Hand-over after the visit to a small assembler who sells crop sprayers to farm cooperatives and spraying contractors. They want a crop-spraying quadcopter for rice and vegetable plots too wet or too small for a tractor. They expect to sell about 200 a year. It is a middle-priced machine: cost matters, but a crash in the first season would cost them more.

What it must do:
- Carry 10 L of spray, a 10 kg payload, and spray it out within five minutes.
- Hover for nine minutes (0.15 h) with the tank full, on 3,800 W or less, with about a fifth of the charge left.
- Lift at least 1.6 times its full weight, for gusts and quick climbs.
- Weigh no more than 18 kg with its battery and an empty tank, since two people lift it off a truck many times a day.
- Pack into a truck bay 850 mm square and 550 mm high. One person packs it and opens it out by hand, without tools.

What it must fit:
- The dealers' packs and chargers: lithium, 44.4 V, 16 Ah, 25 C, 4.2 kg, 120 mm wide, 262 mm long and 61 mm high, with the leads at one short end. Packs are changed at the field edge, without tools and often with wet gloves.

Where it works:
- Outdoors, in sun, dust and its own pesticide mist. The electrics need IP54. Whatever the liquid touches must stand up to common pesticides.
- It lands on bunds and stubble, sometimes hard and with a full tank. The spray outlets must stay at least 75 mm off the ground.

The customer assembles and repairs the machines in a small workshop. They have no preference on materials, processes or suppliers.

---

**What ten litres and nine minutes demand**

I budget 13.6 kg for the aircraft with its battery. The pieces as sized add up to about 15.5 kg, so I design for the heavier figure: 25.5 kg at take-off, or 250 N. Each rotor lifts 62.5 N in hover, and needs 100 N for the 1.6 margin.

Rotor diameter settles the endurance. Four 26 inch propellers sweep 1.37 m², and the ideal hover power is 250^1.5 / √(2 × 1.2 × 1.37) = 2,180 W. At an assumed 65% overall efficiency that is 3,355 W. The pump and electronics add some 65 W, so nine minutes take 513 of the pack's 710 Wh. With 23 inch propellers it would be 3,800 + 65 W, over the limit. With 18 inch propellers the same sum gives about 4,850 + 65 W and 737 Wh, which the pack doesn't hold.

The motor is a bought 180 rpm/V outrunner rated for 116 N of thrust. I estimate 2.0 N m in hover against 2.3 rated. At its peak of 3.7 N m it lifts about 115 N with these propellers; the arms are reckoned for the full 116. It drives the propeller directly, on two 6900 bearings.

**Packing away a span of two metres**

The motors stand 690 mm from the centre, so the blade tips come no closer to it than 360 mm. Arms of 480 mm would still part neighbouring tips by 18 mm, but the blades would sweep over the tank's corners.

Open, the machine measures 2,040 mm across its diagonal, so the arms must fold. Folding down fails: a fold at 350 mm leaves the motor axis 360 − 340 = 20 mm above the ground, and the pod's guard reaches 60 mm beyond it. The arms therefore swing sideways by 130 degrees. With the blades turned back along the arms, their tips end 46 mm short of the folds, and the plan is about 750 by 710 mm.

**A fold that locks by hand**

At full thrust the fold carries 116 × 0.34 = 39 N m. A tongue turns in a fork on a hardened 5 mm pin, set 16 mm beside the arm's axis. A collar with a Tr 48 × 3 thread draws their end faces together. Its 44.1 mm bore bridges the split over 44 mm noses, so the pin isn't left to hold the arm straight. Four turns free the collar, and it then slides back, 45 mm in all. A greased O-ring at the outboard end and grease in the thread help to keep spray out, and the ring adds drag against loosening.

**Arms and centre frame**

The tubes are 6061-T6, 35 by 1.5 mm. From the outer root clamp to the rotor is 553 mm, so full thrust gives 64 N m, 51 MPa and 4.3 mm of sag. A 30 mm tube of the same wall would sag 6.9 mm. Carbon tube of the same size would save about 0.35 kg, but aluminium is cheaper and takes the dowel and set-screw holes without inserts.

Each arm root is clamped twice between two 2.5 mm plates. Their mid-planes are 46.5 mm apart, so an arm puts 116 × 574 / 46.5 = 1.4 kN into each plate, in its own plane. A single 2.5 mm plate would have to bend instead: even 100 mm of width would see about 640 MPa. Dowels locate the clamps, and a dowel at each end of the arm keeps the thrust axis upright.

**Blades that straighten themselves**

Each blade swings on an 8 mm stainless pin held between the hub and a top plate. Rotation pulls it straight, and a wave spring gives light friction at rest. At 5,100 rpm I estimate a pull of 1.9 kN. The eye is 24 mm wide and 11 mm thick round a 13 mm brass bush, which leaves 121 mm² and a mean of 16 MPa; at the edge of the eye I estimate a peak of about 37 MPa, still to be tested. The blades are of PA6-GF30.

**Tank, battery and legs**

The tank hangs low between the legs, with the battery on a tray on top of it. A battery inside the electronics' cover would mean opening it at every change, in the mist. Here the pack slides out at the tail.

The tank is HDPE, which common pesticides leave alone, but sun can lengthen it by 0.5%. Its leg screws stand 142 mm from the middle and move 0.71 mm; the 5.5 mm holes round M4 screws allow 0.75 mm.

The legs lean out 21.5 degrees to skids 497 mm apart. For a hard landing I take 3 g, or 188 N a leg. Below its socket an 18 by 1 mm leg then sees 188 × 0.11 = 20.7 N m and 96 MPa. Posts carry this moment up into both plates.

**From tank to tip**

A strainer, flow meter and 4 bar diaphragm pump feed four 110-015 flat-fan tips. Each passes 0.57 L/min at 2.8 bar, so 10 L last 4.4 minutes. The 6 mm hoses run below the arms and cross the folds outside; 4 mm hoses drop inside the nozzle rods. An anti-drip valve shuts each nozzle.

**Power and signal leads**

Hover draws 77 A, and all motors at their peak about 280 A. The main connector takes 400 A peak and is the emergency disconnect. Reaching it means passing turning propellers, so the remote control also gets a guarded stop for all motors. Each arm's 12 AWG pair and throttle lead run inside the tube, with two loose turns to pay out at the fold. The arms have no fuses, since a blown one would drop the aircraft.

**Making 200 a year**

At this volume, tooling has to be cheap or earn its keep:
- Plates and tray are routed from sheet, and tubes are sawn and drilled in jigs.
- Clamps, motor mounts and hubs are milled; hinge halves, collars and leg sockets are turned first.
- The canopy is vacuum formed and the tank rotation moulded, each on one simple tool. This asks for draft and rounded corners.
- Blades, at 1,600 a year, justify injection moulds, one for each hand.

Motors, speed controllers, pump, nozzles, fittings and most of the electronics are bought.

**Building it and getting back in**

Tank and landing gear go together first, then the lower deck with its electronics. The finished arms drop onto dowels and plug in. The clamp caps go on loose, the upper plate lines them up, and their screws are tightened through holes in it. Canopy, hoses and propellers follow. An arm comes out again by the same route. The motor leads have 80 mm of slack, so a pod's cover can be lowered to unplug them.

**Check against the brief**

- 10 kg: met; the 25.5 kg at take-off include it, and the rotors lift 4 × 115 / 9.81 = 47 kg. 10 L: to be tested; by my calculation the tank holds 10.5 L up to the filler neck. Were it 5 mm less tall at its belt, where 0.1 m² makes that 0.5 L, 10 L would leave no air space. Emptied within five minutes: met, 4.4 minutes.
- Nine minutes on 3,800 W with a fifth left: met by calculation, and to be tested. The rotors, pump and electronics take 3,355 + 65 = 3,420 W, a tenth below the limit, since the efficiency is assumed. Of the charge, (710 − 513) / 710 = 28% is left.
- Lift of 1.6 times the weight: met, 4 × 115 / 250 = 1.84.
- 18 kg with battery: met at about 15.5 kg, though that is 1.9 kg over my own budget.
- Bay 850 mm square and 550 mm high: met, about 750 by 710 by 481 mm.
- Packed by hand: met. The hose bands must first be slipped off the hoses, and nothing latches the folded arms, so they must be tied for transport, with a strap that the model doesn't have yet.
- Dealers' pack, changed without tools: met. The pack is lifted over a 6 mm stop, which bends the main leads tightly for a moment; they must be held up. Repeated at every change, this could break them, so the stop must fold away or the glands move. Whether wet gloves can grip the plug and buckles isn't shown, and has to be tried.
- Outlets 75 mm off the ground: met, 90 mm.
- IP54: to be tested; the pods' covers have no gasket, so the speed controllers inside are potted. The motor leads' plugs beside them are only sleeved, and the light boards are bare. A gasket alone wouldn't protect them, since mist can also enter by the cover's drain hole and the motor leads' hole, so plugs and boards must themselves be sealed. Resistance to pesticides: HDPE and acetal suit; seals, hoses and bought fittings are to be tested.
- Hard landings: the leg tubes hold at 3 g by calculation if all four share it, 96 MPa against a yield of about 240. On a bund one leg may land first, and with the whole load would see 4 × 96 = 384 MPa and bend. Its real share has to be worked out, and the tube's wall thickened to suit; the landing gear as a whole is to be drop tested.
- Cost: not costed; parts, tooling and labour have to be priced for 200 a year.

Two risks remain. Losing one motor loses the aircraft, as on any quadcopter, so people must be kept clear of the plot, at a distance to be worked out from its height, its speed and the flight of a broken blade, and the flight controller is set to fence the aircraft in. And whether a hand-tight collar keeps the fold free of play over a season needs an endurance test. Friction alone keeps it from unscrewing in flight, so a safe lock is a need still missed: it must get a spring catch, released by hand. How the catch holds a collar that comes tight at any angle, and opens for a wet glove, has to be worked out.

The model that follows has no such catch yet. Before the first flight, the catch must be added and the distance worked out.

design.py (build123d, millimetres) builds the pieces and their assembly, and ends with product, the parts list, where each made piece names the folder of its shop programs. Its other words: bodies: what moves as one, the first standing still; joins: how the copies of a body hold; joints: a tree, each at 0 in the pose drawn; stops: copies that meet at the end of a range; loops: pins that close a linkage; cables: drawn only; order: each copy with the way it comes from, and how far; show: about six seconds of the product at work; carries: the load of its use; yearly: how many are made in a year; spec: the ratings, loads, sizes and flows of such a product; drives: what moves each axis; tools: tool points with their payload; balances: it walks, flies, swims or balances. Part 1 of 4:

FILE: design.py
"""Crop-spraying quadcopter: 10 L tank, four folding arms, 26 inch folding propellers. The nose points to +y."""

import functools
import math

from build123d import *


# Axes
ARM_ANGLES = (45, 135, 225, 315)
ARM_Z, HINGE_R, MOTOR_R = 360, 350, 690
ROTOR_ANGLES = (82, 130, 71, 12)  # from +x
SPIN = (1, -1, 1, -1)  # anticlockwise and clockwise, seen from above

# ISO metric coarse screws: pitch, clearance hole, hexagon key
PITCH, CLEAR, KEY = {3: 0.5, 4: 0.7}, {3: 3.4, 4: 4.5}, {3: 2.5, 4: 3}
LEAD_IN = 0.6

# Arm tubes and their root clamps
TUBE_D, TUBE_WALL, TUBE_START = 35, 1.5, 88  # drawn tube
CLAMP_RS, CLAMP_W, CLAMP_T, CLAMP_H, CLAMP_SCREW_Y = (94, 137), 52, 8, 22, 21.5
CLAMP_SINK, PLATE_SCREW_Y = 8, 14.5
KEY_HOLE = 3.4  # the caps' screws are tightened through the upper plate, once it has lined up their dowels
DOWEL_D, DOWEL_L, ROOT_DOWEL_L = 3, 6, 10  # ISO 2338 m6: they pin the clamps to the plates, and clock and stop the tubes
DOWEL_SEAT, DOWEL_TUBE_HOLE, DOWEL_PLATE_HOLE = 2.98, 3.03, 3.1  # pressed into the clamps and mounts, a slip fit in the tubes and plates
BUNG_R, BUNG_D, BUNG_T, BUNG_SLIT = 97, 34, 10, 0.5  # a sponge bung shuts each arm off from the electronics
BUNG_LEADS = [(5.5, -3.5), (-5.5, -3.5), (0, 6.5)]  # plus, minus and throttle
ARM_LEADS, LEAD_GRIP, LOOM_D = (4, 4, 2.5), 0.5, 11  # 12 AWG pair and throttle lead, in a braided sleeve
CLAMP_GAP = 0.4  # each half stops this short of the tube's axis, so that the screws squeeze the tube

# Centre plates
PLATE_T, PLATE_LIP = 2.5, 1.5
DECK_Z = ARM_Z - CLAMP_H
BELLY_Z = DECK_Z - PLATE_T
UPPER_INSET, UPPER_WINDOW = 5, [(36, 78), (78, 36)]
MAIN_LEAD_D, GLAND_D, GLAND_H, GLANDS = 6.5, 12, 22, [(-31, -100), (31, -100)]  # a gland seals and holds each battery lead
GLAND_THREAD_L, GLAND_THROAT_D, GLAND_SEAL_Z = 8, 7.8, 5  # the lead is free in the throat below the seal
MAIN_BEND_R, MAIN_BEND_Z = 3 * MAIN_LEAD_D, DECK_Z - 1.6  # each lead's bend starts in the throat, and ends on the battery ahead of its tail strap
LEAD_D, GROMMET_D, GROMMETS = 3, 12, [(0, -112), (120, 12), (-120, -18), (-120, 0), (-120, 18)]  # each hole passes an XT30 plug, and a slit grommet then grips the lead

# Canopy
RIM = [(56, 131), (86, 123), (142, 67)]  # one quarter
RIM_R, RIM_SEAL_T, RIM_SEAL_FREE, RIM_SEAL_W = 9, 2.9, 4, 4
RIM_Z = DECK_Z + RIM_SEAL_T
CANOPY_WALL, CANOPY_DRAFT, CANOPY_EDGE = 1.8, 3, 3.5
ROOF = [(90, 408), (98, 403), (150, 402)]  # x, z: middle panel, step, shoulder
CREST = [(0, 86), (44, 14), (44, -96), (88, -88), (88, 48), (104, 54), (104, 82), (72, 114), (0, 122)]  # two ribs that meet at the nose
CREST_SLOPE, CREST_EDGE, CREST_FOOT_Z, CREST_TAIL, CREST_NOSE = 22, 3, 401, (-96, 409.5), (14, 413.5)  # y, z: the ribs rise to the level nose
NOTCH_W, NOTCH_Z = 44, 379.5
BRACKET, BRACKET_STEP = (16, 10, 15), 8
CANOPY_SCREW_X, CANOPY_SCREW_Z = 48, DECK_Z + BRACKET[2] / 2
BRACKET_Y = RIM[0][1] - RIM_SEAL_W + PLATE_LIP - BRACKET[1] / 2
AERIAL_Y, AERIAL_Z, AERIAL_HOLE = -20, 392, 6.5  # SMA bulkhead, 1/4-36
ARM_SEAL_T, ARM_SEAL_BORE = (6.8, 4), 33  # a wedge, from foot to top, that the canopy's skirt squeezes by 30%
ARM_SEAL_TOE = 5.5  # beside the rim seal
STATUS_Z, STATUS, STATUS_TAPE = 371, (22, 22, 8), 1
STATUS_PLUG, STATUS_PLUG_Z, STATUS_PLUG_GRIP = (8, 7, 4), 2, 0.04  # the lead unplugs at the light, so that the canopy comes off

# Folding joint
SLEEVE_D, SLEEVE_L, NOSE_D, END_WALL, WAY_D, BOND_GAP = 40, 71, 44, 15, 23, 0.1
THREAD_D, THREAD_P, THREAD_FROM, THREAD_TO = 48, 3, 14, 25  # trapezoidal, Tr 48 x 3
THREAD_ROOT, NUT_BORE, NUT_ROOT, THREAD_TIP, THREAD_ANGLE = 44.5, 45, 48.5, 1.1, 30
THREAD_CHAMFER = (THREAD_D - NOSE_D) / 2  # both ends of the fork's thread are chamfered to below its root
THREAD_TAKE_UP = 0.13  # tightened, the collar bears on one flank
SHOULDER = 21  # from the tongue's face to where the collar's rib bears
PIN_D, PIN_L, PIN_Y, KNUCKLE_R, TONGUE_W, TONGUE_PLAY = 5, 20, 16, 5, 10, 0.1
FORK_HOLE, TONGUE_HOLE = 4.98, 5.07  # reamed for an m6 pin: it is pressed into both cheeks, and the tongue runs on it
FOLD, NOTCH_DEPTH, NOTCH_Y, NOTCH_R, PIN_FLAT = 130, 12.9, 8, 3.2, 6
SET_SCREW_AT, SET_SCREW_D, SET_SCREW_HOLE = 56, 2.5, 2.55
SLACK_FROM, SLACK_R, SLACK_PITCH = 130, 9, 63  # the leads lie in two loose turns in the inner tube, and pay out 40 mm to the fold
ORING_AT, ORING_CORD, ORING_ROOT, ORING_GROOVE = 16.5, 2, 40.5, 2.6  # squeezed by 10%, and fitted with silicone grease, as is the thread
COLLAR_L, COLLAR_D, COLLAR_NECK_D, COLLAR_GRIP, COLLAR_RELIEF, COLLAR_TRAVEL = 52, 54, 49, 38, 5, 45
COLLAR_EDGE = 1.5
FLUTES, FLUTE_D, FLUTE_DEPTH = 18, 10, 1.2
HOSE_D, HOSE_DROP = 6, 30
BAND_W, BAND_T, BAND_AT = 9, 2.5, -4
CLIP_W, CLIP_D, CLIP_EYE_D, CLIP_WEB = 6, 41, 11, 4

# Motor pod; z from the arm's axis
POD_D, POD_WALL, POD_TOP, POD_BOTTOM, POD_DECK = 82, 2.5, 5, -29, 3.5
NECK_FROM, NECK_TO, TUBE_END, NECK_D, NECK_W, NECK_FLANGE, NECK_BLEND = -88, -46, -48, 41, 55, 6.5, 6.5
EAR_TO, EAR_T, EAR_SCREWS_X, EAR_SCREW_Y = -66, 4, (-82.5, -71.5), 23.7
STEP_X, STEP_Z, LIGHT_SEAT_X = -18, -21, -56
POD_DOWEL_X = -68
POCKET_R, LIGHT_POCKET_X, LIGHT_POCKET_W, LIGHT_POCKET_TOP = 5.5, (-42, -22.5), 28, -2
PASSAGE_D, PASSAGE_X, PASSAGE_Z = 40, -9, (-17, -3)  # links the two pockets above the light's seat
LEAD_WAY, LEAD_WAY_Z, LEAD_WAY_L = (25, 13), -8.7, 9  # passes an XT90 plug
LEAD_BUSH_T, LEAD_BUSH_SQUEEZE, LEAD_BUSH_YS = 6, 1, (6.5, -6.5, 0)
PHASE_WAY_D, PHASE_WAY_X, PHASE_D = 11, 25, 4
COVER_T, COVER_SCREW_R, COVER_SCREW_ANGLES, COVER_BOSS_D = 4, 36.5, (-108, -50, 50, 108), 9
DRAIN_AT, DRAIN_D = (10, 30), 2.5
GUARD_R, GUARD_ANGLES, GUARD_W, GUARD_T, POST_L = 55, (-50, -17, 17, 50), 10, 2, 60
LENS, LENS_X, LENS_WALL, LENS_FLANGE, LENS_SCREW_Y = (34, 36, 13.5), -36.5, 2, (36, 38, 3), 23
LENS_SEAL_T, LENS_SEAL_FREE, LENS_SEAL_W, LENS_BOSS_D = 1.4, 2, 4.5, 7
LIGHT_BOARD, LIGHT_PLUG, BOARD_T = (31.6, 33.6), (3, -7), 1.6
ESC, ESC_X = (38, 42, 11), 7
PHASE_SOCKET_X, PHASE_SOCKET_YS, PHASE_SOCKET_Z, PHASE_PLUG = -7, (-5, -11, -17), 14.5, (5.5, 12)  # 4 mm bullets

# Motor, 24 slots and 28 poles
MOTOR_D, BELL_TOP, MOTOR_PCD, PROP_PCD, SHAFT_D = 80, 38, 30, 23, 10
STATOR_D, STATOR_Z, STATOR_H, STATOR_HUB_D, SLOTS, POLES, TOOTH_W = 70, 14, 16, 28, 24, 28, 3.2
BEARING_D, BEARING_W, BEARING_ZS = 22, 6, (8, 25)  # 6900
FLUX_RING_Z, BELL_SEAM_Z = POD_TOP + 4, BELL_TOP - 7.5
FLUX_RING_T, FLUX_RING_LAP = 2, 3  # the steel ring behind the magnets is lapped into the bell at its seam

# Propeller; z from the top of the bell
PIVOT_R, POST_R, HUB_POST_D = 36, 19, 9
PIVOT_D, PIVOT_PLAY, SPIGOT_D, SPIGOT_L, PIVOT_FLOAT = 8, 0.05, 6, 4.5, 0.1
HUB_W, HUB_D, HUB_T, HUB_FLOOR, HUB_DIP, HUB_PLATE_W, HUB_PLATE_T = 22, 32, 5, 4, 28, 18, 3
ROOT_W, ROOT_T, ROOT_L = 24, 11, 5  # the eye bears the blade's pull of 1.9 kN at 5100 rpm
BUSH_D, BUSH_L = 13, 10.4  # moulded into the eye, and short of both its faces
CORING_YS, CORING_SPAN, CORING_W, CORING_TOPS = (4.7, -4.7), (8.8, 44), 3.6, (1.6, -1.2)  # two grooves core the shank from below
WASHER, WASHER_T, WAVE_GAP, WAVE_PRESS = (16, 8.4), 1.6, 0.6, 0.2
BLADE_Z = HUB_T + WASHER_T + ROOT_T / 2
HUB_PLATE_Z = BLADE_Z + ROOT_T / 2 + WASHER_T + WAVE_GAP
BLADE_SWING = round(180 - math.degrees(math.asin((ROOT_W + HUB_POST_D) / 2 / (PIVOT_R - POST_R))), 1)
# from the pivot, leading edge, trailing edge, pitch angle, thickness, rise of the chord line, and how far the aerofoil is filled out to an oval shank
BLADE_ROWS = [(7, 11, -11, 0, 9.4, 0, 1), (24, 11.5, -13, 6, 7.8, -0.3, 0.7), (42, 13, -26, 16.5, 5.4, 0.8, 0.1), (62, 15, -39, 19, 4.3, 2.6, 0), (90, 15, -38, 16, 4, 2.8, 0),
              (139, 14, -33, 12.5, 3.5, 2.8, 0), (191, 12, -27, 10.3, 3, 3.2, 0), (240, 9.5, -21, 8.9, 2.5, 3.6, 0), (274, 7, -15.5, 8.1, 2.1, 4, 0), (294, 2, -11, 7.7, 1.8, 4.4, 0)]

# Drop rod and nozzle; z from the arm's axis
FLANGE_D, FLANGE_T, FLANGE_PCD, FLANGE_ANGLES = 33, 8.5, 27, (0, 120, 240)
SOCKET_D, SOCKET_END, SOCKET_DEPTH, SOCKET_SCREW_Z = 20, -80, 30, -70
ROD_D, ROD_WALL, ROD_END, ROD_SLOT, ROD_SLOT_Z = 14, 2, -213, (5, 22), -108
NOZZLE_TOP, VALVE_Z, CAP_TOP, TIP_Z, NOZZLE_SCREW_Z, NOZZLE_SCREW_L = -198, -226, -245, -270, -206, 6
DROP_HOSE_D, REDUCER_AT, REDUCER_SLOPE, REDUCER_L = 4, (-63, 0, -62), 35, 36
NOZZLE_PORT_D, NOZZLE_PORT_L = 9, 14  # push-in port for 4 mm tube, inside the rod

# Landing gear; z along the leg, from the underside of the lower plate
LEG_D, LEG_WALL, LEG_X, LEG_Y, LEG_LEAN = 18, 1, 122, 66, 21.5
SKID_L, FOAM_D, FOAM_BORE, FOAM_L = 406, 28, 17.6, 118
LEG_REACH = (BELLY_Z - FOAM_D / 2) / math.cos(math.radians(LEG_LEAN))
SKID_X = LEG_X + LEG_REACH * math.sin(math.radians(LEG_LEAN))
LEG_HEAD_D, LEG_HEAD_L, LEG_SLEEVE_D, LEG_SLEEVE_L, LEG_TOP, LEG_BOLT_Z = 26, 16, 24, 44, 18, 33
LEG_SCREW_XS, LEG_POST, LEG_POST_FLOOR, LEG_POST_SINK_D = (-7, 7), (24, 10, 2 * CLAMP_H), 6, 7.5  # a post leads each leg's moment into both plates
TEE_D, TEE_L, TEE_H, TEE_FLOOR, TEE_BOLT_Z, TEE_PAD_D = 24, 32, 36, 11.5, 25, 8
LEG_L = LEG_REACH - LEG_TOP - TEE_FLOOR
TANK_CLAMP_Z, TANK_CLAMP_D, TANK_CLAMP_H, TAB_W, TAB_T, TAB_REACH = 217.5, 24, 18, 14, 5, 50
TANK_CLAMP_X = LEG_X + (BELLY_Z - TANK_CLAMP_Z) * math.tan(math.radians(LEG_LEAN))
CLAMP_EAR, CLAMP_EAR_SCREW, CLAMP_SLIT = (20.5, 11), 16.5, 1.2

# Tank, 10 L
TANK_TOP, TANK_BOTTOM, TANK_BELT, TANK_WALL, TANK_EDGE, TANK_FILL = 248, 111, 200, 3, 9, 1.5
# a point of each facet on the right half, and the way it faces: bearing from +x, and rise
TANK_FACETS = [((0, 0, TANK_TOP), 0, 90), ((0, 0, TANK_BOTTOM), 0, -90),
               ((0, -174, TANK_BELT), -90, 3), ((0, -174, TANK_BELT), -90, -3), ((0, -172, 177), -90, -20), ((0, -154, 129), -90, -64),
               ((62, -174, TANK_BELT), -58, 3), ((62, -174, TANK_BELT), -58, -3), ((60, -172, 177), -58, -24),
               ((149, -96, TANK_BELT), -40, 3), ((149, -96, TANK_BELT), -40, -3),
               ((149, 0, TANK_BELT), 0, 3), ((149, 0, TANK_BELT), 0, -3), ((148, 0, 216), 0, 30), ((148, 0, 179), 0, -45),
               ((149, 94, TANK_BELT), 31, 3), ((149, 94, TANK_BELT), 31, -3),
               ((0, 250, TANK_BELT), 90, 3), ((0, 250, TANK_BELT), 90, -3), ((0, 250, 197), 90, -62)]
LEDGE_Z, LEDGE_X, LEDGE_W, TANK_SCREW_X = 214, 112, 28, 126
TAIL_RECESS = (52, 60, 9)  # under the battery's end
BOSS_D, BOSS_T, BOSS_HOLE, BOSS_L = 22, 2, 15, 12  # twelve blind bosses are spin welded into jig-drilled holes, whatever the tank has shrunk
INSERT_FLATS, INSERT_L, INSERT_THREAD = 8, 11, 9  # moulded into each boss
TAB_Z = LEDGE_Z - BOSS_T
FLOAT_HOLE, LARGE_WASHER = 5.5, (12, 4.3, 1)  # what is screwed to the tank floats under ISO 7093 washers, since polyethylene grows by 0.5% in the sun
FILLER_Y, FILLER_D, FILLER_P, FILLER_H, FILLER_BORE = 187, 90, 3, 20, 74
OUTLET_Y, OUTLET_D, OUTLET_P, OUTLET_H, OUTLET_BORE = 22, 36, 2, 16, 24  # M36 x 2
NECK_WALL, WELD_W, WELD_T, OUTLET_RELIEF = 3, 4, 2, 3  # both necks are spin welded into the tank
GASKET_T, GASKET_FREE, GASKET_W = 2.2, 3, 4.5  # closed-cell sponge, which seats under 3 N m
OUTLET_CAP_D, OUTLET_CAP_FLOOR, OUTLET_CAP_H = 50, 10.5, 24
CAP_FLUTES, CAP_FLUTE_D, CAP_FLUTE_DEPTH, CAP_FLUTE_L = 8, 12, 3.5, 17
OUTLET_RING, OUTLET_RING_SEAT = (27, 2.5), 2.1  # O-ring, squeezed by 16% when the neck bottoms in the cap
PORT_D, PORT_P, PORT_L = 16.66, 1.337, 6.5  # G3/8
OUTLET_CAP_Z = TANK_BOTTOM - OUTLET_H - OUTLET_CAP_FLOOR
ELBOW_DROP, ELBOW_REACH, SUCTION_D, STRAINER_D = 16, 28, 10, 22
STRAINER_H, STRAINER_RIM = 30, (26, 2)  # its rim lies inside the O-ring, shut in by the neck
BARB_D, BARB_RIDGE_D, BARB_L, HOSE_CLAMP_W = 8, 9, 14, 5  # for 10 x 7.5 polyurethane tube

# Pump, flow meter and hose tees
PUMP_Y, PUMP_AXIS_Z, PUMP_PORT_Z, PUMP_PORT_X, PUMP_PORT_L = -84, 87, 65, 38, 14
PUMP_SCREWS = [(x, y) for x in (-32, 32) for y in (-62, -22)]
PUMP_FOOT, PUMP_THROW = (78, 92), 1
METER_X, METER_L = -92, 70
MAIN_TEE, SIDE_TEE, TEE_ARM = (128, -100, 125), (154, 0, 320), 18
MAIN_TEE_TURN, MAIN_TEE_RISE = 135, 15  # the main tee hangs in line with its hoses, round the tank's corner

# Battery and its tray
TRAY_Z = TANK_TOP + BOSS_T
TRAY = [(65, -163), (65, -149), (60, -149), (60, -127), (80, -116), (80, -94), (56, -84), (56, -30), (104, -14), (104, -3), (99, -3), (99, 19), (104, 19),
        (104, 38), (56, 54), (56, 119)]  # right half, notched for the straps
TRAY_SCREWS = [(s * x, y) for s in (-1, 1) for x, y in ((70, -105), (90, 30))]
TRAY_WINDOWS, TRAY_WINDOW = (-108, -46, 16, 72), (72, 42)
GRIP_STRIP = (57, 260, 1)  # edge to edge, the pair lines the metal under the pack
GRIP_STRIP_X = GRIP_STRIP[0] / 2
BATTERY, BATTERY_Y = (120, 262, 61), -22
BATTERY_Z = TRAY_Z + PLATE_T + GRIP_STRIP[2]
BATTERY_STOP, STOP_PLAY, STOP_SCREW_XS = (80, 8, 6), 1, (-30, 30)  # one at each end of the pack, which is lifted over it and drawn out under the main leads
STOP_YS = [BATTERY_Y + s * (BATTERY[1] / 2 + STOP_PLAY + BATTERY_STOP[1] / 2) for s in (-1, 1)]
STRAP_Y, TAIL_STRAP_Y, STRAP_W, STRAP_T, STRAP_X = 8, -138, 20, 1.2, 99
BUCKLE, BUCKLE_AT = (12, 26, 4), 18
PLUG_AT, PLUG_SLOPE, PLUG, PLUG_BOOT = (0, -194, 211), 15, (18, 30, 18), (12, 24, 18)
PLUG_PIN_D, PLUG_PIN_Y, PLUG_NOSE = 10, 6.5, 14

# Electronics
PDB, PDB_STANDOFF = [(38, 64), (58, 44)], 10  # one quarter
PDB_Z = DECK_Z + PDB_STANDOFF
PDB_TOP = PDB_Z + BOARD_T
PDB_SCREWS = [(x, y) for x in (-51, 51) for y in (-20, 20)]
XT90_R, XT90, XT90_PINS, XT90_HOLE, XT30_X, XT30, XT30_PINS = 55, (10.2, 21, 20), 11, 6, 44, (5.2, 10.2, 10), 5
LEAD_PAD, LEAD_HOLE, SIGNAL_AT, RIBBON_Y = (11, -51), 4.5, (24, 55), 55
CONTROLLER, CONTROLLER_PAD_T = (48, 72, 22), 3
POWER_MODULE, POWER_MODULE_Y, RECEIVER, RECEIVER_X = (54, 38, 14), 96, (30, 50, 13), -88
MAST_R, MAST_D, MAST_FOOT, MAST_TOP, MAST_CLAMP_W, PUCK_D, PUCK_Z, PUCK_H = 249, 6, 20, 110, 14, 57, 108, 13


# Shapes and features that the pieces share

UP, DOWN = (Align.CENTER, Align.CENTER, Align.MIN), (Align.CENTER, Align.CENTER, Align.MAX)


def polar(r, angle):
    return r * math.cos(math.radians(angle)), r * math.sin(math.radians(angle))


def both_halves(half):
    return half + [(-x, y) for x, y in reversed(half) if x]


def four_quarters(quarter):
    return both_halves([(x, -y) for x, y in quarter] + quarter[::-1])


def grown(points, by):
    """The polygon's corners, anticlockwise, with every side moved out."""
    corners = [Vector(p) for p in points]
    if sum(a.cross(b).Z for a, b in zip(corners, corners[1:] + corners[:1])) < 0:
        corners.reverse()
    normals = [(b - a).normalized().cross(Vector(0, 0, 1)) for a, b in zip(corners, corners[1:] + corners[:1])]
    return [p + (n + m) * (by / (1 + n.dot(m))) for p, n, m in zip(corners, normals, normals[-1:] + normals[:-1])]


def outline(points, radius=0, grow=0, plane=Plane.XY):
    """A polygon, grown all round, with rounded corners."""
    with BuildSketch(plane) as sketch:
        Polygon(*grown(points, grow), align=None)
        if radius:
            fillet(sketch.vertices(), radius)
    return sketch.sketch


def spin(points, mode=Mode.ADD):
    """Revolves a half section (r, z) about the z axis."""
    revolve(outline(points, plane=Plane.XZ), Axis.Z, mode=mode)


def rod(d, at, along, length, mode=Mode.ADD):
    add(Solid.make_cylinder(d / 2, length, Plane(at, z_dir=along)), mode=mode)


def hole(d, at, along, depth):
    rod(d, at, along, depth, Mode.SUBTRACT)


def tapped(size, at, along, depth):
    """A blind tapped hole, drilled three pitches deeper."""
    hole(size, at, along, depth)
    hole(size - PITCH[size], at, along, depth + 3 * PITCH[size])


def block(size, at=(0, 0, 0), radius=0, mode=Mode.ADD):
    """A box that stands on the point at, with rounded upright edges."""
    w, d, h = size
    extrude(outline(four_quarters([(w / 2, d / 2)]), radius, plane=Plane(at)), h, dir=(0, 0, 1), mode=mode)


def hexagon(flats, z, height, mode=Mode.ADD):
    extrude(outline([polar(flats / math.sqrt(3), 60 * k) for k in range(6)], plane=Plane.XY.offset(z)), height, mode=mode)


def barb(at, way):
    """A hose barb that stands on the point at: a stem for the clamp, then a ridge with its lead-in."""
    rod(BARB_D, at, way, BARB_L - 5)
    add(Solid.make_cone(BARB_RIDGE_D / 2, BARB_D / 2 - 0.5, 5, Plane(Vector(at) + Vector(way) * (BARB_L - 5), z_dir=way)))


def make_ring(d, bore, length):
    with BuildPart() as ring:
        Cylinder(d / 2, length, align=UP)
        Hole(bore / 2)
    return ring.part


# Centre frame

CLAMP_SCREWS, PLATE_SCREWS = ([tuple(Vector(r, s * y, 0).rotate(Axis.Z, a))[:2] for a in ARM_ANGLES for r in CLAMP_RS for s in (-1, 1)] for y in (CLAMP_SCREW_Y, PLATE_SCREW_Y))
CLAMP_DOWELS = [polar(r, a) for a in ARM_ANGLES for r in CLAMP_RS]
LEG_POSTS = [(s * LEG_X, t * LEG_Y) for s in (1, -1) for t in (-1, 1)]
LEG_SCREWS = [(x + step, y) for x, y in LEG_POSTS for step in LEG_SCREW_XS]
BRACKET_SCREWS = [(s * (CANOPY_SCREW_X - BRACKET_STEP), t * BRACKET_Y) for s in (1, -1) for t in (-1, 1)]


def skirt(reach, z):
    """How far out the canopy's drafted skirt stands at height z, where its rim stands at reach."""
    return reach - (z - RIM_Z) * math.tan(math.radians(CANOPY_DRAFT))


def make_lower_plate():
    with BuildPart() as plate:
        extrude(outline(four_quarters(RIM), RIM_R + PLATE_LIP, PLATE_LIP), PLATE_T)
        with Locations(*CLAMP_SCREWS, *LEG_SCREWS):
            Hole(CLEAR[4] / 2)
        with Locations(*BRACKET_SCREWS, *PDB_SCREWS):
            Hole(CLEAR[3] / 2)
        with Locations(*CLAMP_DOWELS):
            Hole(DOWEL_PLATE_HOLE / 2)
        with Locations(*GLANDS):
            Hole((GLAND_D + 0.2) / 2)
        with Locations(*GROMMETS):
            Hole(GROMMET_D / 2)
    return plate.part


def make_upper_plate():
    with BuildPart() as plate:
        extrude(outline(four_quarters(RIM), RIM_R, -UPPER_INSET), PLATE_T)
        extrude(outline(four_quarters(UPPER_WINDOW), RIM_R), PLATE_T, mode=Mode.SUBTRACT)
        with Locations(*PLATE_SCREWS):
            Hole(CLEAR[4] / 2)
        with Locations(*LEG_POSTS):
            Hole(CLEAR[3] / 2)
        with Locations(*CLAMP_SCREWS):
            Hole(KEY_HOLE / 2)
        with Locations(*CLAMP_DOWELS):
            Hole(DOWEL_PLATE_HOLE / 2)
    return plate.part


def root_clamp():
    """Half of a tube clamp; the tube runs along z, and the half lies toward -y."""
    with BuildPart() as clamp:
        with BuildSketch():
            with Locations((0, -(CLAMP_H + CLAMP_GAP) / 2)):
                RectangleRounded(CLAMP_W, CLAMP_H - CLAMP_GAP, 0.5)
            Circle(TUBE_D / 2, mode=Mode.SUBTRACT)
        extrude(amount=CLAMP_T / 2, both=True)
    return clamp.part


def make_root_saddle():
    with BuildPart() as saddle:
        add(root_clamp())
        for x in (-CLAMP_SCREW_Y, CLAMP_SCREW_Y):
            hole(3 - PITCH[3], (x, 0, 0), (0, -1, 0), CLAMP_H)
            hole(3, (x, -CLAMP_GAP, 0), (0, -1, 0), 7)
            tapped(4, (x, -CLAMP_H, 0), (0, 1, 0), 9)
        hole(DOWEL_SEAT, (0, -CLAMP_H, 0), (0, 1, 0), CLAMP_H)
    return saddle.part


def make_root_cap():
    with BuildPart() as cap:
        add(root_clamp())
        for s in (-1, 1):
            hole(CLEAR[3], (s * CLAMP_SCREW_Y, 0, 0), (0, -1, 0), CLAMP_H)
            hole(6, (s * CLAMP_SCREW_Y, -CLAMP_H, 0), (0, 1, 0), CLAMP_SINK)
            tapped(4, (s * PLATE_SCREW_Y, -CLAMP_H, 0), (0, 1, 0), 6.6)
        hole(DOWEL_SEAT, (0, -CLAMP_H, 0), (0, 1, 0), CLAMP_H)
    return cap.part


def make_leg_post():
    length, width, height = LEG_POST
    with BuildPart() as post:
        with BuildSketch():
            SlotOverall(length, width)
        extrude(amount=height)
        with Locations(*[(x, 0, height) for x in LEG_SCREW_XS]):
            CounterBoreHole(CLEAR[4] / 2, LEG_POST_SINK_D / 2, height - LEG_POST_FLOOR)
        tapped(3, (0, 0, height), (0, 0, -1), 7)
    return post.part


def make_canopy_bracket():
    with BuildPart() as bracket:
        Box(*BRACKET)
        tapped(3, (-BRACKET_STEP / 2, 0, -BRACKET[2] / 2), (0, 0, 1), 7)
        hole(3, (BRACKET_STEP / 2, -BRACKET[1] / 2, 0), (0, 1, 0), BRACKET[1])
    return bracket.part


@functools.cache
def canopy_form(inset, below=0):
    """The canopy as a solid, inset from its outer skin, and carried on below its rim."""
    lean, slope = math.tan(math.radians(CANOPY_DRAFT)), math.radians(CREST_SLOPE)
    with BuildPart() as crest:
        spread = lambda z: (ROOF[0][1] - z) * math.tan(slope) - inset / math.cos(slope)
        loft([outline(both_halves(CREST), grow=spread(z), plane=Plane.XY.offset(z)) for z in (CREST_FOOT_Z - inset, CREST_NOSE[1] - inset)], ruled=True)
        rise = Vector(0, CREST_TAIL[1] - CREST_NOSE[1], CREST_NOSE[0] - CREST_TAIL[0])
        split(bisect_by=Plane((0, CREST_TAIL[0], CREST_TAIL[1] - inset), z_dir=rise), keep=Keep.BOTTOM)
        fillet([e for f in crest.faces() if 0.1 < f.normal_at().Z < 0.9 for e in f.edges() if e.bounding_box().min.Z > CREST_FOOT_Z], CREST_EDGE - inset)
    with BuildPart() as form:
        grow = below * lean - inset
        extrude(outline(four_quarters(RIM), RIM_R + grow, grow, Plane.XY.offset(RIM_Z - below)), 72 + below, dir=(0, 0, 1), taper=CANOPY_DRAFT)
        roof = outline(both_halves([(ROOF[-1][0], RIM_Z - 60), *ROOF[::-1]]), 8, -inset, Plane.XZ)
        extrude(roof, 150, both=True, mode=Mode.INTERSECT)
        walls = [f for f in form.faces() if 0.01 < f.normal_at().Z < 0.1]
        fillet([e for f in walls for e in f.edges() if e.bounding_box().min.Z > NOTCH_Z], CANOPY_EDGE - inset)
        add(crest.part)
    return form.part


def make_canopy():
    with BuildPart() as canopy:
        add(canopy_form(0))
        add(canopy_form(CANOPY_WALL, 1), mode=Mode.SUBTRACT)
        with PolarLocations(CLAMP_RS[1] + 10, 4, ARM_ANGLES[0]):
            with Locations((0, 0, NOTCH_Z)):
                Box(20, NOTCH_W, 60, align=DOWN, mode=Mode.SUBTRACT)
        for s in (-1, 1):
            hole(AERIAL_HOLE, (s * skirt(RIM[2][0], AERIAL_Z - 30), AERIAL_Y, AERIAL_Z), (-s, 0, 0), 6)
            for x in (-CANOPY_SCREW_X, CANOPY_SCREW_X):
                hole(CLEAR[3], (x, s * RIM[0][1], CANOPY_SCREW_Z), (0, -s, 0), 5)
    return canopy.part


def make_rim_seal():  # squeezed under the canopy's rim
    with BuildPart() as seal:
        extrude(outline(four_quarters(RIM), RIM_R + PLATE_LIP, PLATE_LIP), RIM_SEAL_FREE)
        extrude(outline(four_quarters(RIM), RIM_R + PLATE_LIP - RIM_SEAL_W, PLATE_LIP - RIM_SEAL_W), RIM_SEAL_FREE, mode=Mode.SUBTRACT)
    return seal.part


def arm_seal_core():
    foot = ARM_SEAL_T[0]
    return Solid.make_cone(ARM_SEAL_BORE / 2 + foot * math.tan(math.radians(1.5)), ARM_SEAL_BORE / 2, foot)


def make_arm_seal():
    """Its flat back lies on the root clamp, at z = 0; x points down."""
    foot, top = ARM_SEAL_T
    with BuildPart() as seal:
        extrude(outline(four_quarters([(CLAMP_H, CLAMP_W / 2)]), 3), foot, dir=(0, 0, 1), taper=1.5)
        split(bisect_by=Plane((0, 0, (foot + top) / 2), z_dir=(top - foot, 0, 2 * CLAMP_H)), keep=Keep.BOTTOM)
        block((2 * RIM_SEAL_T, CLAMP_W, foot), (CLAMP_H, 0, ARM_SEAL_TOE), mode=Mode.SUBTRACT)
        add(arm_seal_core(), mode=Mode.SUBTRACT)
    return seal.part


def make_grommet():
    """Slit along one radius, to be laid round a lead that has its plug on; the hole squeezes the slit shut."""
    r, bore, top = GROMMET_D / 2, LEAD_D / 2, PLATE_T + 2
    with BuildPart() as grommet:
        spin([(bore, -2), (r - 0.5, -2), (r + 0.8, -0.4), (r + 0.8, 0), (r, 0), (r, PLATE_T), (r + 2, PLATE_T), (r + 2, top - 1), (r + 1, top), (bore, top)])
    return grommet.part


def make_gland():
    r = GLAND_D / 2
    with BuildPart() as gland:
        hexagon(15, 0, 3.5)
        spin([(0, -GLAND_THREAD_L), (r, -GLAND_THREAD_L), (r, 5.5), (8.4, 5.5), (8.4, 16), (7.9, 17.5), (r, GLAND_H), (0, GLAND_H)])
        Hole(MAIN_LEAD_D / 2)
        hole(GLAND_THROAT_D, (0, 0, GLAND_SEAL_Z), (0, 0, -1), GLAND_SEAL_Z + GLAND_THREAD_L)
    return gland.part


# Arms and folding joints

THREAD_TURNS = (THREAD_TO - THREAD_FROM) // THREAD_P + 3
INNER_L = HINGE_R - END_WALL - TUBE_START
OUTER_L = MOTOR_R + TUBE_END - HINGE_R - END_WALL


ROOT_DOWEL_AT, POD_DOWEL_AT = HINGE_R - END_WALL - CLAMP_RS[0], MOTOR_R + POD_DOWEL_X - HINGE_R - END_WALL


def arm_tube(length, dowel_at):
    """z runs from the end in the hinge, and x points up. The set screw's tip stands in the upper hole, and the clamp's dowel in the lower."""
    with BuildPart() as tube:
        add(make_ring(TUBE_D, TUBE_D - 2 * TUBE_WALL, length))
        hole(SET_SCREW_HOLE, (0, 0, SET_SCREW_AT - END_WALL), (1, 0, 0), TUBE_D)
        hole(DOWEL_TUBE_HOLE, (0, 0, dowel_at), (-1, 0, 0), TUBE_D)
    return tube.part


def make_inner_tube():
    return arm_tube(INNER_L, ROOT_DOWEL_AT)


def make_outer_tube():
    return arm_tube(OUTER_L, POD_DOWEL_AT)


def lead_slits(spots, angles):
    """A hole that grips each of the arm's leads, with a slit to lay it in; the slits shut as the sponge is squeezed."""
    with BuildSketch() as slits:
        for spot, angle, d in zip(spots, angles, ARM_LEADS):
            with Locations(spot):
                Circle((d - LEAD_GRIP) / 2)
                Rectangle(BUNG_D, BUNG_SLIT, angle, align=(Align.MIN, Align.CENTER))
    return slits.sketch


def make_tube_bung():
    with BuildPart() as bung:
        with BuildSketch():
            Circle(BUNG_D / 2)
            add(lead_slits(BUNG_LEADS, (-30, -150, 90)), mode=Mode.SUBTRACT)
        extrude(amount=BUNG_T)
    return bung.part


def hinge_half(outside):
    """The turned body with its end face at z = 0 and a round ridge for the knuckle, over which the leads bend; the pin runs along x."""
    seat = (TUBE_D + BOND_GAP) / 2
    with BuildPart() as half:
        spin([(WAY_D / 2, KNUCKLE_R), (NOSE_D / 2, KNUCKLE_R), *outside, (SLEEVE_D / 2, 0.5 - SLEEVE_L), (SLEEVE_D / 2 - 0.5, -SLEEVE_L),
              (seat + 0.5, -SLEEVE_L), (seat, 0.5 - SLEEVE_L), (seat, -END_WALL), (WAY_D / 2 + 1, -END_WALL), (WAY_D / 2, 1 - END_WALL)])
        with BuildSketch(Plane.YZ):
            Rectangle(2 * NOSE_D, 2 * KNUCKLE_R, align=(Align.CENTER, Align.MIN))
            with Locations((PIN_Y, 0)):
                Circle(KNUCKLE_R, mode=Mode.SUBTRACT)
        extrude(amount=NOSE_D, both=True, mode=Mode.SUBTRACT)
    return half.part


def side_notches(x, depth):
    """Cuts both sides of the knuckle away beyond x."""
    for s in (-1, 1):
        corners = [(s * x, NOTCH_Y), (s * NOSE_D, NOTCH_Y), (s * NOSE_D, NOSE_D), (s * x, NOSE_D)]
        extrude(outline(corners, NOTCH_R, plane=Plane.XY.offset(-depth)), depth + KNUCKLE_R, dir=(0, 0, 1), mode=Mode.SUBTRACT)


def thread_groove(root, mouth, start):
    """Cuts a right-handed trapezoidal groove, which passes +x at z = start, turn by turn."""
    half = THREAD_TIP / 2 + abs(mouth - root) * math.tan(math.radians(THREAD_ANGLE / 2))
    section = outline([(root, -THREAD_TIP / 2), (root, THREAD_TIP / 2), (mouth, half), (mouth, -half)], plane=Plane.XZ)
    turn = Solid.sweep(section.face(), Edge.make_helix(THREAD_P, THREAD_P, root), is_frenet=True)
    for k in range(THREAD_TURNS):
        add(Pos(Z=start + k * THREAD_P) * turn, mode=Mode.SUBTRACT)


def make_hinge_fork():
    crest, nose = THREAD_D / 2, NOSE_D / 2
    with BuildPart() as fork:
        add(hinge_half([(nose, -THREAD_FROM), (crest, -THREAD_FROM - THREAD_CHAMFER), (crest, THREAD_CHAMFER - THREAD_TO), (nose, -THREAD_TO), (SLEEVE_D / 2, -THREAD_TO)]))
        thread_groove(THREAD_ROOT / 2, crest + 0.3, -THREAD_TO - THREAD_P)
        block((TONGUE_W, NOSE_D, NOTCH_DEPTH + KNUCKLE_R), (0, NOSE_D / 2, -NOTCH_DEPTH), mode=Mode.SUBTRACT)
        side_notches(PIN_L / 2, PIN_FLAT)
        hole(FORK_HOLE, (-NOSE_D / 2, PIN_Y, 0), (1, 0, 0), NOSE_D)
        hole(SET_SCREW_D, (0, 0, -SET_SCREW_AT), (-1, 0, 0), SLEEVE_D)
    return fork.part


def make_hinge_tongue():
    nose, root, near, far = NOSE_D / 2, ORING_ROOT / 2, ORING_GROOVE / 2 - ORING_AT, -ORING_GROOVE / 2 - ORING_AT
    with BuildPart() as tongue:
        add(hinge_half([(nose, near), (root, near), (root, far), (nose, far), (nose, 0.4 - SHOULDER), (nose - 0.4, -SHOULDER), (SLEEVE_D / 2, -SHOULDER)]))
        side_notches((TONGUE_W - TONGUE_PLAY) / 2, NOTCH_DEPTH)
        hole(TONGUE_HOLE, (-NOSE_D / 2, PIN_Y, 0), (1, 0, 0), NOSE_D)
        hole(SET_SCREW_D, (0, 0, -SET_SCREW_AT), (1, 0, 0), SLEEVE_D)
    return tongue.part


COLLAR_BORE, COLLAR_RIB, NUT_RELIEF = NOSE_D + 0.1, SLEEVE_D + 0.3, NUT_ROOT + 0.3


def make_lock_collar():
    """z runs outboard from the fold; the rib draws the tongue's face onto the fork's."""
    end, grip, thread_end = COLLAR_L / 2, COLLAR_GRIP - COLLAR_L / 2, 1 - THREAD_FROM
    outer, neck, thread, bore, rib = COLLAR_D / 2, COLLAR_NECK_D / 2, NUT_BORE / 2, COLLAR_BORE / 2, COLLAR_RIB / 2
    with BuildPart() as collar:
        spin([(thread + 2, -end), (outer - COLLAR_EDGE, -end), (outer, COLLAR_EDGE - end), (outer, grip - 1), (outer - 1, grip), (neck, grip), (neck, end - 1.5), (neck - 1.5, end),
              (rib, end), (rib, SHOULDER), (bore, SHOULDER), (bore, thread_end + COLLAR_RELIEF + 1.5), (thread, thread_end + COLLAR_RELIEF),
              (NUT_RELIEF / 2, thread_end + COLLAR_RELIEF), (NUT_RELIEF / 2, thread_end), (thread, thread_end), (thread, 2 - end)])
        thread_groove(NUT_ROOT / 2, thread - 0.3, THREAD_TAKE_UP - THREAD_TO - 1.5 * THREAD_P)
        with PolarLocations(outer - FLUTE_DEPTH + FLUTE_D / 2, FLUTES):
            Cylinder(FLUTE_D / 2, COLLAR_L, mode=Mode.SUBTRACT)
    return collar.part


def make_hose_band():
    """A rubber band, stretched round the collar and the hose beneath it."""
    def loop(grow):
        big, small = COLLAR_D / 2 + grow, HOSE_D / 2 + grow
        angle = math.degrees(math.acos((big - small) / HOSE_DROP))
        (x0, y0), (x1, y1) = polar(big, angle), polar(small, angle)
        with BuildSketch() as sketch:
            with BuildLine():
                ThreePointArc((x0, y0), (-big, 0), (x0, -y0))
                Line((x0, -y0), (HOSE_DROP + x1, -y1))
                ThreePointArc((HOSE_DROP + x1, -y1), (HOSE_DROP + small, 0), (HOSE_DROP + x1, y1))
                Line((HOSE_DROP + x1, y1), (x0, y0))
            make_face()
        return sketch.sketch
    with BuildPart() as band:
        extrude(loop(BAND_T), BAND_W / 2, both=True)
        extrude(loop(-0.1), BAND_W / 2, both=True, mode=Mode.SUBTRACT)
    return band.part


def make_hose_clip():
    """Carries the hose, and ends the collar's travel."""
    with BuildPart() as clip:
        with BuildSketch():
            Circle(CLIP_D / 2)
            with Locations((HOSE_DROP, 0)):
                Circle(CLIP_EYE_D / 2)
            Rectangle(HOSE_DROP, CLIP_WEB, align=(Align.MIN, Align.CENTER))
        extrude(amount=CLIP_W, taper=1)
        for d, x in ((TUBE_D + BOND_GAP, 0), (HOSE_D + 0.3, HOSE_DROP)):
            with Locations((x, 0)):
                Cone(d / 2 + 0.06, d / 2, CLIP_W, align=UP, mode=Mode.SUBTRACT)
    return clip.part


# Motor pod; x runs outboard

COVER_SCREWS = [polar(COVER_SCREW_R, a) for a in COVER_SCREW_ANGLES]
MOTOR_SCREWS = [polar(MOTOR_PCD / 2, 45 + 90 * k) for k in range(4)]
PROP_SCREWS = [polar(PROP_PCD / 2, 45 + 90 * k) for k in range(4)]
EAR_SCREWS = [(x, y) for x in EAR_SCREWS_X for y in (-EAR_SCREW_Y, EAR_SCREW_Y)]
LENS_SCREWS = [(LENS_X, s * LENS_SCREW_Y) for s in (-1, 1)]
FLANGE_SCREWS = [polar(FLANGE_PCD / 2, a) for a in FLANGE_ANGLES]
GUARD_POSTS = [polar(GUARD_R, a) for a in GUARD_ANGLES]
COVER_Z, LENS_Z = POD_BOTTOM - COVER_T, STEP_Z - LENS_SEAL_T


def pod_plan():
    corner = Vector(NECK_TO, NECK_W / 2)
    x, y = polar(POD_D / 2, math.degrees(math.atan2(corner.Y, corner.X) - math.acos(POD_D / 2 / corner.length)))
    with BuildSketch() as plan:
        with BuildLine():
            Polyline((x, y), corner, (NECK_TO, -NECK_W / 2), (x, -y))
            ThreePointArc((x, -y), (POD_D / 2, 0), (x, y))
        make_face()
    return plan.sketch


def controller_pocket():
    with BuildSketch() as pocket:
        Circle(POD_D / 2 - POD_WALL)
        with Locations((STEP_X + POD_WALL, 0)):
            Rectangle(POD_D, POD_D, align=(Align.MIN, Align.CENTER), mode=Mode.INTERSECT)
        with Locations(*COVER_SCREWS):
            Circle(COVER_BOSS_D / 2, mode=Mode.SUBTRACT)
        offset(amount=-POCKET_R)
        offset(amount=POCKET_R)
    return pocket.sketch


def light_pocket():
    return outline([(x, s * LIGHT_POCKET_W / 2) for x, s in zip(LIGHT_POCKET_X + LIGHT_POCKET_X[::-1], (-1, -1, 1, 1))], POCKET_R)


def lead_way():
    with BuildSketch(Plane.YZ.offset(TUBE_END)) as way:
        with Locations((0, LEAD_WAY_Z)):
            SlotOverall(*LEAD_WAY)
    return way.sketch


def make_motor_mount():
    with BuildPart() as mount:
        extrude(Pos(Z=POD_BOTTOM) * pod_plan(), -POD_BOTTOM - CLAMP_GAP, dir=(0, 0, 1))
        rod(POD_D, (0, 0, POD_TOP), (0, 0, -1), POD_TOP + CLAMP_GAP)
        block((POD_D, POD_D, STEP_Z - POD_BOTTOM), (STEP_X - POD_D / 2, 0, POD_BOTTOM), mode=Mode.SUBTRACT)
        with BuildSketch(Plane.YZ.offset(NECK_FROM)) as neck:
            Circle(NECK_D / 2)
            Rectangle(NECK_W, 2 * NECK_FLANGE)
            fillet([v for v in neck.vertices() if v.Y < -1 and abs(v.X) < NECK_D / 2], NECK_BLEND)
            split(bisect_by=Plane.XZ.offset(CLAMP_GAP))
        extrude(amount=NECK_TO - NECK_FROM)
        block((NECK_TO - LIGHT_SEAT_X, NECK_W, -STEP_Z - CLAMP_GAP), ((NECK_TO + LIGHT_SEAT_X) / 2, 0, STEP_Z))
        hole(TUBE_D, (NECK_FROM, 0, 0), (1, 0, 0), TUBE_END - NECK_FROM)
        extrude(Pos(Z=POD_BOTTOM) * controller_pocket(), POD_TOP - POD_DECK - POD_BOTTOM, dir=(0, 0, 1), mode=Mode.SUBTRACT)
        extrude(Pos(Z=STEP_Z) * light_pocket(), LIGHT_POCKET_TOP - STEP_Z, dir=(0, 0, 1), mode=Mode.SUBTRACT)
        hole(PASSAGE_D, (PASSAGE_X, 0, PASSAGE_Z[0]), (0, 0, 1), PASSAGE_Z[1] - PASSAGE_Z[0])
        extrude(lead_way(), LEAD_WAY_L, dir=(1, 0, 0), mode=Mode.SUBTRACT)
        hole(DOWEL_SEAT, (POD_DOWEL_X, 0, 0), (0, 0, -1), NECK_D)
        hole(PHASE_WAY_D, (PHASE_WAY_X, 0, 0), (0, 0, 1), POD_TOP)
        for x, y in MOTOR_SCREWS:
            hole(CLEAR[4], (x, y, 0), (0, 0, 1), POD_TOP)
        for x, y in EAR_SCREWS:
            hole(3, (x, y, 0), (0, 0, -1), 10)
        for x, y in COVER_SCREWS:
            tapped(3, (x, y, POD_BOTTOM), (0, 0, 1), 7)
        for x, y in LENS_SCREWS:
            tapped(3, (x, y, STEP_Z), (0, 0, 1), 7)
    return mount.part


def make_lead_bush():  # shuts the pod off from the arm
    with BuildPart() as bush:
        with BuildSketch():
            SlotOverall(*(size + LEAD_BUSH_SQUEEZE for size in LEAD_WAY))
            add(lead_slits([(y, 0) for y in LEAD_BUSH_YS], (-90, -90, 90)), mode=Mode.SUBTRACT)
        extrude(amount=LEAD_BUSH_T)
    return bush.part


def mount_cap_section():
    with BuildSketch(Plane.YZ.offset(NECK_FROM)) as section:
        Circle(NECK_D / 2)
        Rectangle(NECK_W, 2 * (CLAMP_GAP + EAR_T))
        fillet([v for v in section.vertices() if v.Y > 1 and abs(v.X) < NECK_D / 2], NECK_BLEND)
        split(bisect_by=Plane.XZ.offset(-CLAMP_GAP), keep=Keep.BOTTOM)
    return section.sketch


def make_mount_cap():
    with BuildPart() as cap:
        extrude(mount_cap_section(), NECK_TO - NECK_FROM, dir=(1, 0, 0))
        for s in (-1, 1):
            block((POD_D, 20, NECK_D), (EAR_TO + POD_D / 2, s * (NECK_D / 2 + 10), 0), NOTCH_R, Mode.SUBTRACT)
            block((POD_D, 20, NECK_D), (EAR_TO, s * (NECK_D / 2 + 10), CLAMP_GAP + EAR_T), mode=Mode.SUBTRACT)
        hole(TUBE_D, (NECK_FROM, 0, 0), (1, 0, 0), TUBE_END - NECK_FROM)
        for x, y in EAR_SCREWS:
            hole(CLEAR[3], (x, y, 0), (0, 0, 1), 2 * EAR_T)
    return cap.part


def guard_arc():
    with BuildSketch() as arc:
        SlotArc(Edge.make_circle(GUARD_R, Plane.XY, GUARD_ANGLES[0], GUARD_ANGLES[-1]), GUARD_W)
    return arc.sketch

def make_pod_cover():
    """Shuts the pod, cools the speed controller, and carries the guard and the drop rod."""
    with BuildPart() as cover:
        with BuildSketch():
            Circle(POD_D / 2)
            with Locations((STEP_X, 0)):
                Rectangle(POD_D, 2 * POD_D, align=(Align.MIN, Align.CENTER), mode=Mode.INTERSECT)
            add(guard_arc())
            SlotArc(Edge.make_circle(GUARD_R - GUARD_W, Plane.XY, GUARD_ANGLES[0], GUARD_ANGLES[-1]), 1.4 * GUARD_W)
        extrude(amount=COVER_T)
        with Locations(*COVER_SCREWS):
            Hole(CLEAR[3] / 2)
        with Locations(*FLANGE_SCREWS, *GUARD_POSTS):
            Hole(3 / 2)
        with Locations(DRAIN_AT):
            Hole(DRAIN_D / 2)
    return cover.part


def make_guard_rail():
    with BuildPart() as rail:
        extrude(guard_arc(), GUARD_T)
        with Locations(*GUARD_POSTS):
            Hole(CLEAR[3] / 2)
    return rail.part


def lens_room():
    w, d, h = LENS
    with BuildPart() as room:
        extrude(outline(four_quarters([(w / 2, d / 2)]), 6 - LENS_WALL, -LENS_WALL), h - LENS_WALL, dir=(0, 0, -1), taper=3)
        fillet(room.faces().sort_by(Axis.Z)[0].edges(), 2.5)
        extrude(outline(four_quarters([(LIGHT_BOARD[0] / 2, LIGHT_BOARD[1] / 2)]), 5, 0.2), BOARD_T, dir=(0, 0, -1), taper=1)
    return room.part


def lens_flange(inset=0):
    return outline(four_quarters([(LENS_FLANGE[0] / 2, LENS_FLANGE[1] / 2)]), 7 - inset, -inset)


def make_light_lens():
    """The flange lies at z = 0, with the light board in its rebate; two bosses set the seal's squeeze."""
    w, d, h = LENS
    with BuildPart() as lens:
        extrude(outline(four_quarters([(w / 2, d / 2)]), 6), h, dir=(0, 0, -1), taper=3)
        fillet(lens.faces().sort_by(Axis.Z)[0].edges(), 4.5)
        with BuildSketch():
            add(lens_flange())
            SlotCenterToCenter(2 * LENS_SCREW_Y, LENS_BOSS_D + 1, rotation=90)
        extrude(amount=-LENS_FLANGE[2], taper=2)
        add(lens_room(), mode=Mode.SUBTRACT)
        with GridLocations(0, 2 * LENS_SCREW_Y, 1, 2):
            Cone(LENS_BOSS_D / 2, LENS_BOSS_D / 2 - 0.1, LENS_SEAL_T, align=UP)
            Hole(CLEAR[3] / 2)
    return lens.part


def make_lens_seal():  # lies on the lens's flange and the board's edge
    with BuildPart() as seal:
        extrude(lens_flange(), LENS_SEAL_FREE)
        extrude(lens_flange(LENS_SEAL_W), LENS_SEAL_FREE, mode=Mode.SUBTRACT)
    return seal.part


def make_light_board():  # three green lamps that shine down
    with BuildPart() as board:
        block((*LIGHT_BOARD, BOARD_T), radius=4.8)
    return board.part


def make_speed_controller():  # potted, on its heat spreader
    w, d, h = ESC
    with BuildPart() as esc:
        block((w, d, 2), radius=4)
        block((w - 2, d - 2, h), radius=3)
        block((10, 18, 7), (PHASE_SOCKET_X - 5, PHASE_SOCKET_YS[1] + 0.5, h), 1)
        for y in PHASE_SOCKET_YS:
            hole(PHASE_D, (PHASE_SOCKET_X, y, PHASE_SOCKET_Z), (-1, 0, 0), 8)
    return esc.part


def make_phase_plug():  # a bullet in its sleeve, on a motor lead
    r, length = PHASE_PLUG[0] / 2, PHASE_PLUG[1]
    with BuildPart() as plug:
        spin([(0, -7.5), (PHASE_D / 2 - 0.5, -7.5), (PHASE_D / 2, -7), (PHASE_D / 2, 0), (r, 0), (r, length), (PHASE_D / 2, length), (PHASE_D / 2, length - 5), (0, length - 5)])
    return plug.part


def make_guard_post():
    with BuildPart() as post:
        hexagon(5.5, 0, POST_L)
        rod(3, (0, 0, 0), (0, 0, -1), 4)
        hole(3, (0, 0, POST_L), (0, 0, -1), 8)
    return post.part


# Motor, in the pod's frame

def make_motor_base():
    seat, hub, top = BEARING_D / 2, STATOR_HUB_D / 2, BEARING_ZS[1] + BEARING_W
    with BuildPart() as base:
        spin([(seat, POD_TOP), (MOTOR_D / 2, POD_TOP), (MOTOR_D / 2, POD_TOP + 3), (19, POD_TOP + 3), (19, STATOR_Z), (hub, STATOR_Z), (hub, top), (seat, top),
              (seat, BEARING_ZS[1]), (seat - 1.5, BEARING_ZS[1]), (seat - 1.5, BEARING_ZS[0] + BEARING_W), (seat, BEARING_ZS[0] + BEARING_W)])
        hole(PHASE_WAY_D, (PHASE_WAY_X, 0, POD_TOP), (0, 0, 1), 3)
        for x, y in MOTOR_SCREWS:
            hole(4, (x, y, POD_TOP), (0, 0, 1), 8)
    return base.part


def make_motor_stator():
    with BuildPart() as stator:
        with BuildSketch(Plane.XY.offset(STATOR_Z)):
            Circle(21)
            with PolarLocations(27, SLOTS):
                Rectangle(14, TOOTH_W)
            with PolarLocations(STATOR_D / 2 - 0.9, SLOTS):
                Rectangle(1.4, 7.2)
            Circle(STATOR_HUB_D / 2, mode=Mode.SUBTRACT)
        extrude(amount=STATOR_H)
    return stator.part


def make_motor_winding():  # a coil on each tooth, and the ring that links them
    with BuildPart() as winding:
        with Locations((0, 0, STATOR_Z + STATOR_H / 2)):
            with PolarLocations(28, SLOTS):
                Box(10, TOOTH_W + 2.4, STATOR_H + 5)
                Box(10, TOOTH_W, STATOR_H, mode=Mode.SUBTRACT)
        spin([(24, STATOR_Z - 3.5), (27, STATOR_Z - 3.5), (27, STATOR_Z - 2), (24, STATOR_Z - 2)])
    return winding.part


def make_motor_bell():
    r, shaft, low, high = MOTOR_D / 2, SHAFT_D / 2, BEARING_ZS[0], BEARING_ZS[1] + BEARING_W
    bore, lap, lap_top = r - FLUX_RING_T, r - FLUX_RING_T / 2, BELL_SEAM_Z + FLUX_RING_LAP
    with BuildPart() as bell:
        spin([(0, low - 2), (6.5, low - 2), (6.5, low), (shaft, low), (shaft, high), (6.5, high), (6.5, high + 0.8), (16, high + 0.8), (18, BELL_TOP - 3.5),
              (bore, BELL_TOP - 3.5), (bore, lap_top), (lap, lap_top), (lap, BELL_SEAM_Z), (r - 0.5, BELL_SEAM_Z), (r, BELL_SEAM_Z + 0.5), (r, BELL_TOP - 2.5),
              (r - 2.5, BELL_TOP), (shaft, BELL_TOP), (shaft, BELL_TOP + 2.5), (shaft - 0.5, BELL_TOP + 3), (0, BELL_TOP + 3)])
        for x, y in PROP_SCREWS:
            hole(3, (x, y, BELL_TOP), (0, 0, -1), 7)
    return bell.part


def make_motor_flux_ring():
    """The bell's steel skirt, which carries the magnets and leads their flux from pole to pole."""
    r = MOTOR_D / 2
    bore, lap, lap_top = r - FLUX_RING_T, r - FLUX_RING_T / 2, BELL_SEAM_Z + FLUX_RING_LAP
    with BuildPart() as ring:
        spin([(bore, FLUX_RING_Z), (r, FLUX_RING_Z), (r, BELL_SEAM_Z - 0.5), (r - 0.5, BELL_SEAM_Z), (lap, BELL_SEAM_Z), (lap, lap_top), (bore, lap_top)])
    return ring.part


def make_motor_magnets():  # in their locating ring
    inner, outer = STATOR_D / 2 + 0.4, MOTOR_D / 2 - FLUX_RING_T
    with BuildPart() as magnets:
        spin([(inner, STATOR_Z), (outer, STATOR_Z), (outer, STATOR_Z + STATOR_H + 1), (inner, STATOR_Z + STATOR_H + 1)])
        with Locations((0, 0, STATOR_Z)):
            with PolarLocations(outer - 1, POLES):
                Box(5, 1.4, STATOR_H, align=UP, mode=Mode.SUBTRACT)
    return magnets.part


# Propeller, on top of the bell; the blades lie along x

def make_prop_hub():
    with BuildPart() as hub:
        with BuildSketch() as plan:
            SlotCenterToCenter(2 * PIVOT_R, HUB_W)
            Circle(HUB_D / 2)
            fillet([v for v in plan.vertices() if abs(v.X) < HUB_D / 2 - 1], 6)
        extrude(amount=HUB_T)
        block((HUB_DIP, 2 * HUB_D, HUB_T), (0, 0, HUB_FLOOR), mode=Mode.SUBTRACT)
        for s in (-1, 1):
            rod(HUB_POST_D, (s * POST_R, 0, HUB_T), (0, 0, 1), HUB_PLATE_Z - HUB_T)
            tapped(4, (s * POST_R, 0, HUB_PLATE_Z), (0, 0, -1), 9)
            hole(SPIGOT_D, (s * PIVOT_R, 0, 0), (0, 0, 1), HUB_T)
        hole(SHAFT_D + 0.03, (0, 0, 0), (0, 0, 1), HUB_T)
        for x, y in PROP_SCREWS:
            hole(CLEAR[3], (x, y, 0), (0, 0, 1), HUB_T)
    return hub.part


def make_hub_plate():
    with BuildPart() as plate:
        with BuildSketch():
            SlotCenterToCenter(2 * PIVOT_R, HUB_PLATE_W)
        extrude(amount=HUB_PLATE_T)
        with GridLocations(2 * POST_R, 0, 2, 1):
            Hole(CLEAR[4] / 2)
        with GridLocations(2 * PIVOT_R, 0, 2, 1):
            Hole(SPIGOT_D / 2)
    return plate.part


PIVOT_L = HUB_PLATE_Z - HUB_T - PIVOT_FLOAT


def make_pivot_pin():  # its shoulders keep it between hub and plate
    body, spigot, top = (PIVOT_D - PIVOT_PLAY) / 2, (SPIGOT_D - PIVOT_PLAY) / 2, PIVOT_L + HUB_PLATE_T
    with BuildPart() as pin:
        spin([(0, -SPIGOT_L), (spigot - 0.4, -SPIGOT_L), (spigot, 0.4 - SPIGOT_L), (spigot, 0), (body, 0), (body, PIVOT_L - 0.3), (body - 0.3, PIVOT_L), (spigot, PIVOT_L), (spigot, top - 0.4),
              (spigot - 0.4, top), (0, top)])
    return pin.part


def aerofoil(x, lead, trail, angle, thick, rise, fill):
    """One section of the blade: a round nose and a blunt tail on the pitched chord line."""
    camber = min(angle / 6, 1) * 0.3 * (1 - fill)
    point = lambda s, h: Vector(x, lead + s * (trail - lead), (lead + s * (trail - lead)) * math.tan(math.radians(angle)) + rise + h)
    stations = [(s, foil + fill * (oval - foil)) for s, foil, oval in ((0.04, 0.5, 0.5), (0.14, 0.85, 0.85), (0.33, 1, 1), (0.6, 0.82, 0.99), (0.85, 0.45, 0.76))]
    sides = [[point(s, way * max(h * thick * (0.5 + way * camber), 0.55)) for s, h in stations] for way in (1, -1)]
    nose, tails = point(0, 0), [point(1, way * (0.48 + 0.5 * fill)) for way in (1, -1)]
    curves = [Edge.make_spline([nose, *side, tail], parameters=[0, 0.1, 0.22, 0.4, 0.64, 0.86, 1]) for side, tail in zip(sides, tails)]
    return Face(Wire([*curves, Edge.make_line(*tails)]))


def blade_corings():
    """Drafted fins that rise from below, and run out where the blade is one wall thick."""
    (start, end), (first, last) = CORING_SPAN, CORING_TOPS
    with BuildPart() as fins:
        with BuildSketch(Plane.XY.offset(-ROOT_T)):
            with Locations(*[((start + end) / 2, y) for y in CORING_YS]):
                SlotOverall(end - start, CORING_W + 0.6)
        extrude(amount=ROOT_T + first, taper=1.5)
        split(bisect_by=Plane((start, 0, first), z_dir=(first - last, 0, end - start)), keep=Keep.BOTTOM)
    return fins.part


def make_blade_bush():
    return make_ring(BUSH_D, PIVOT_D, BUSH_L)
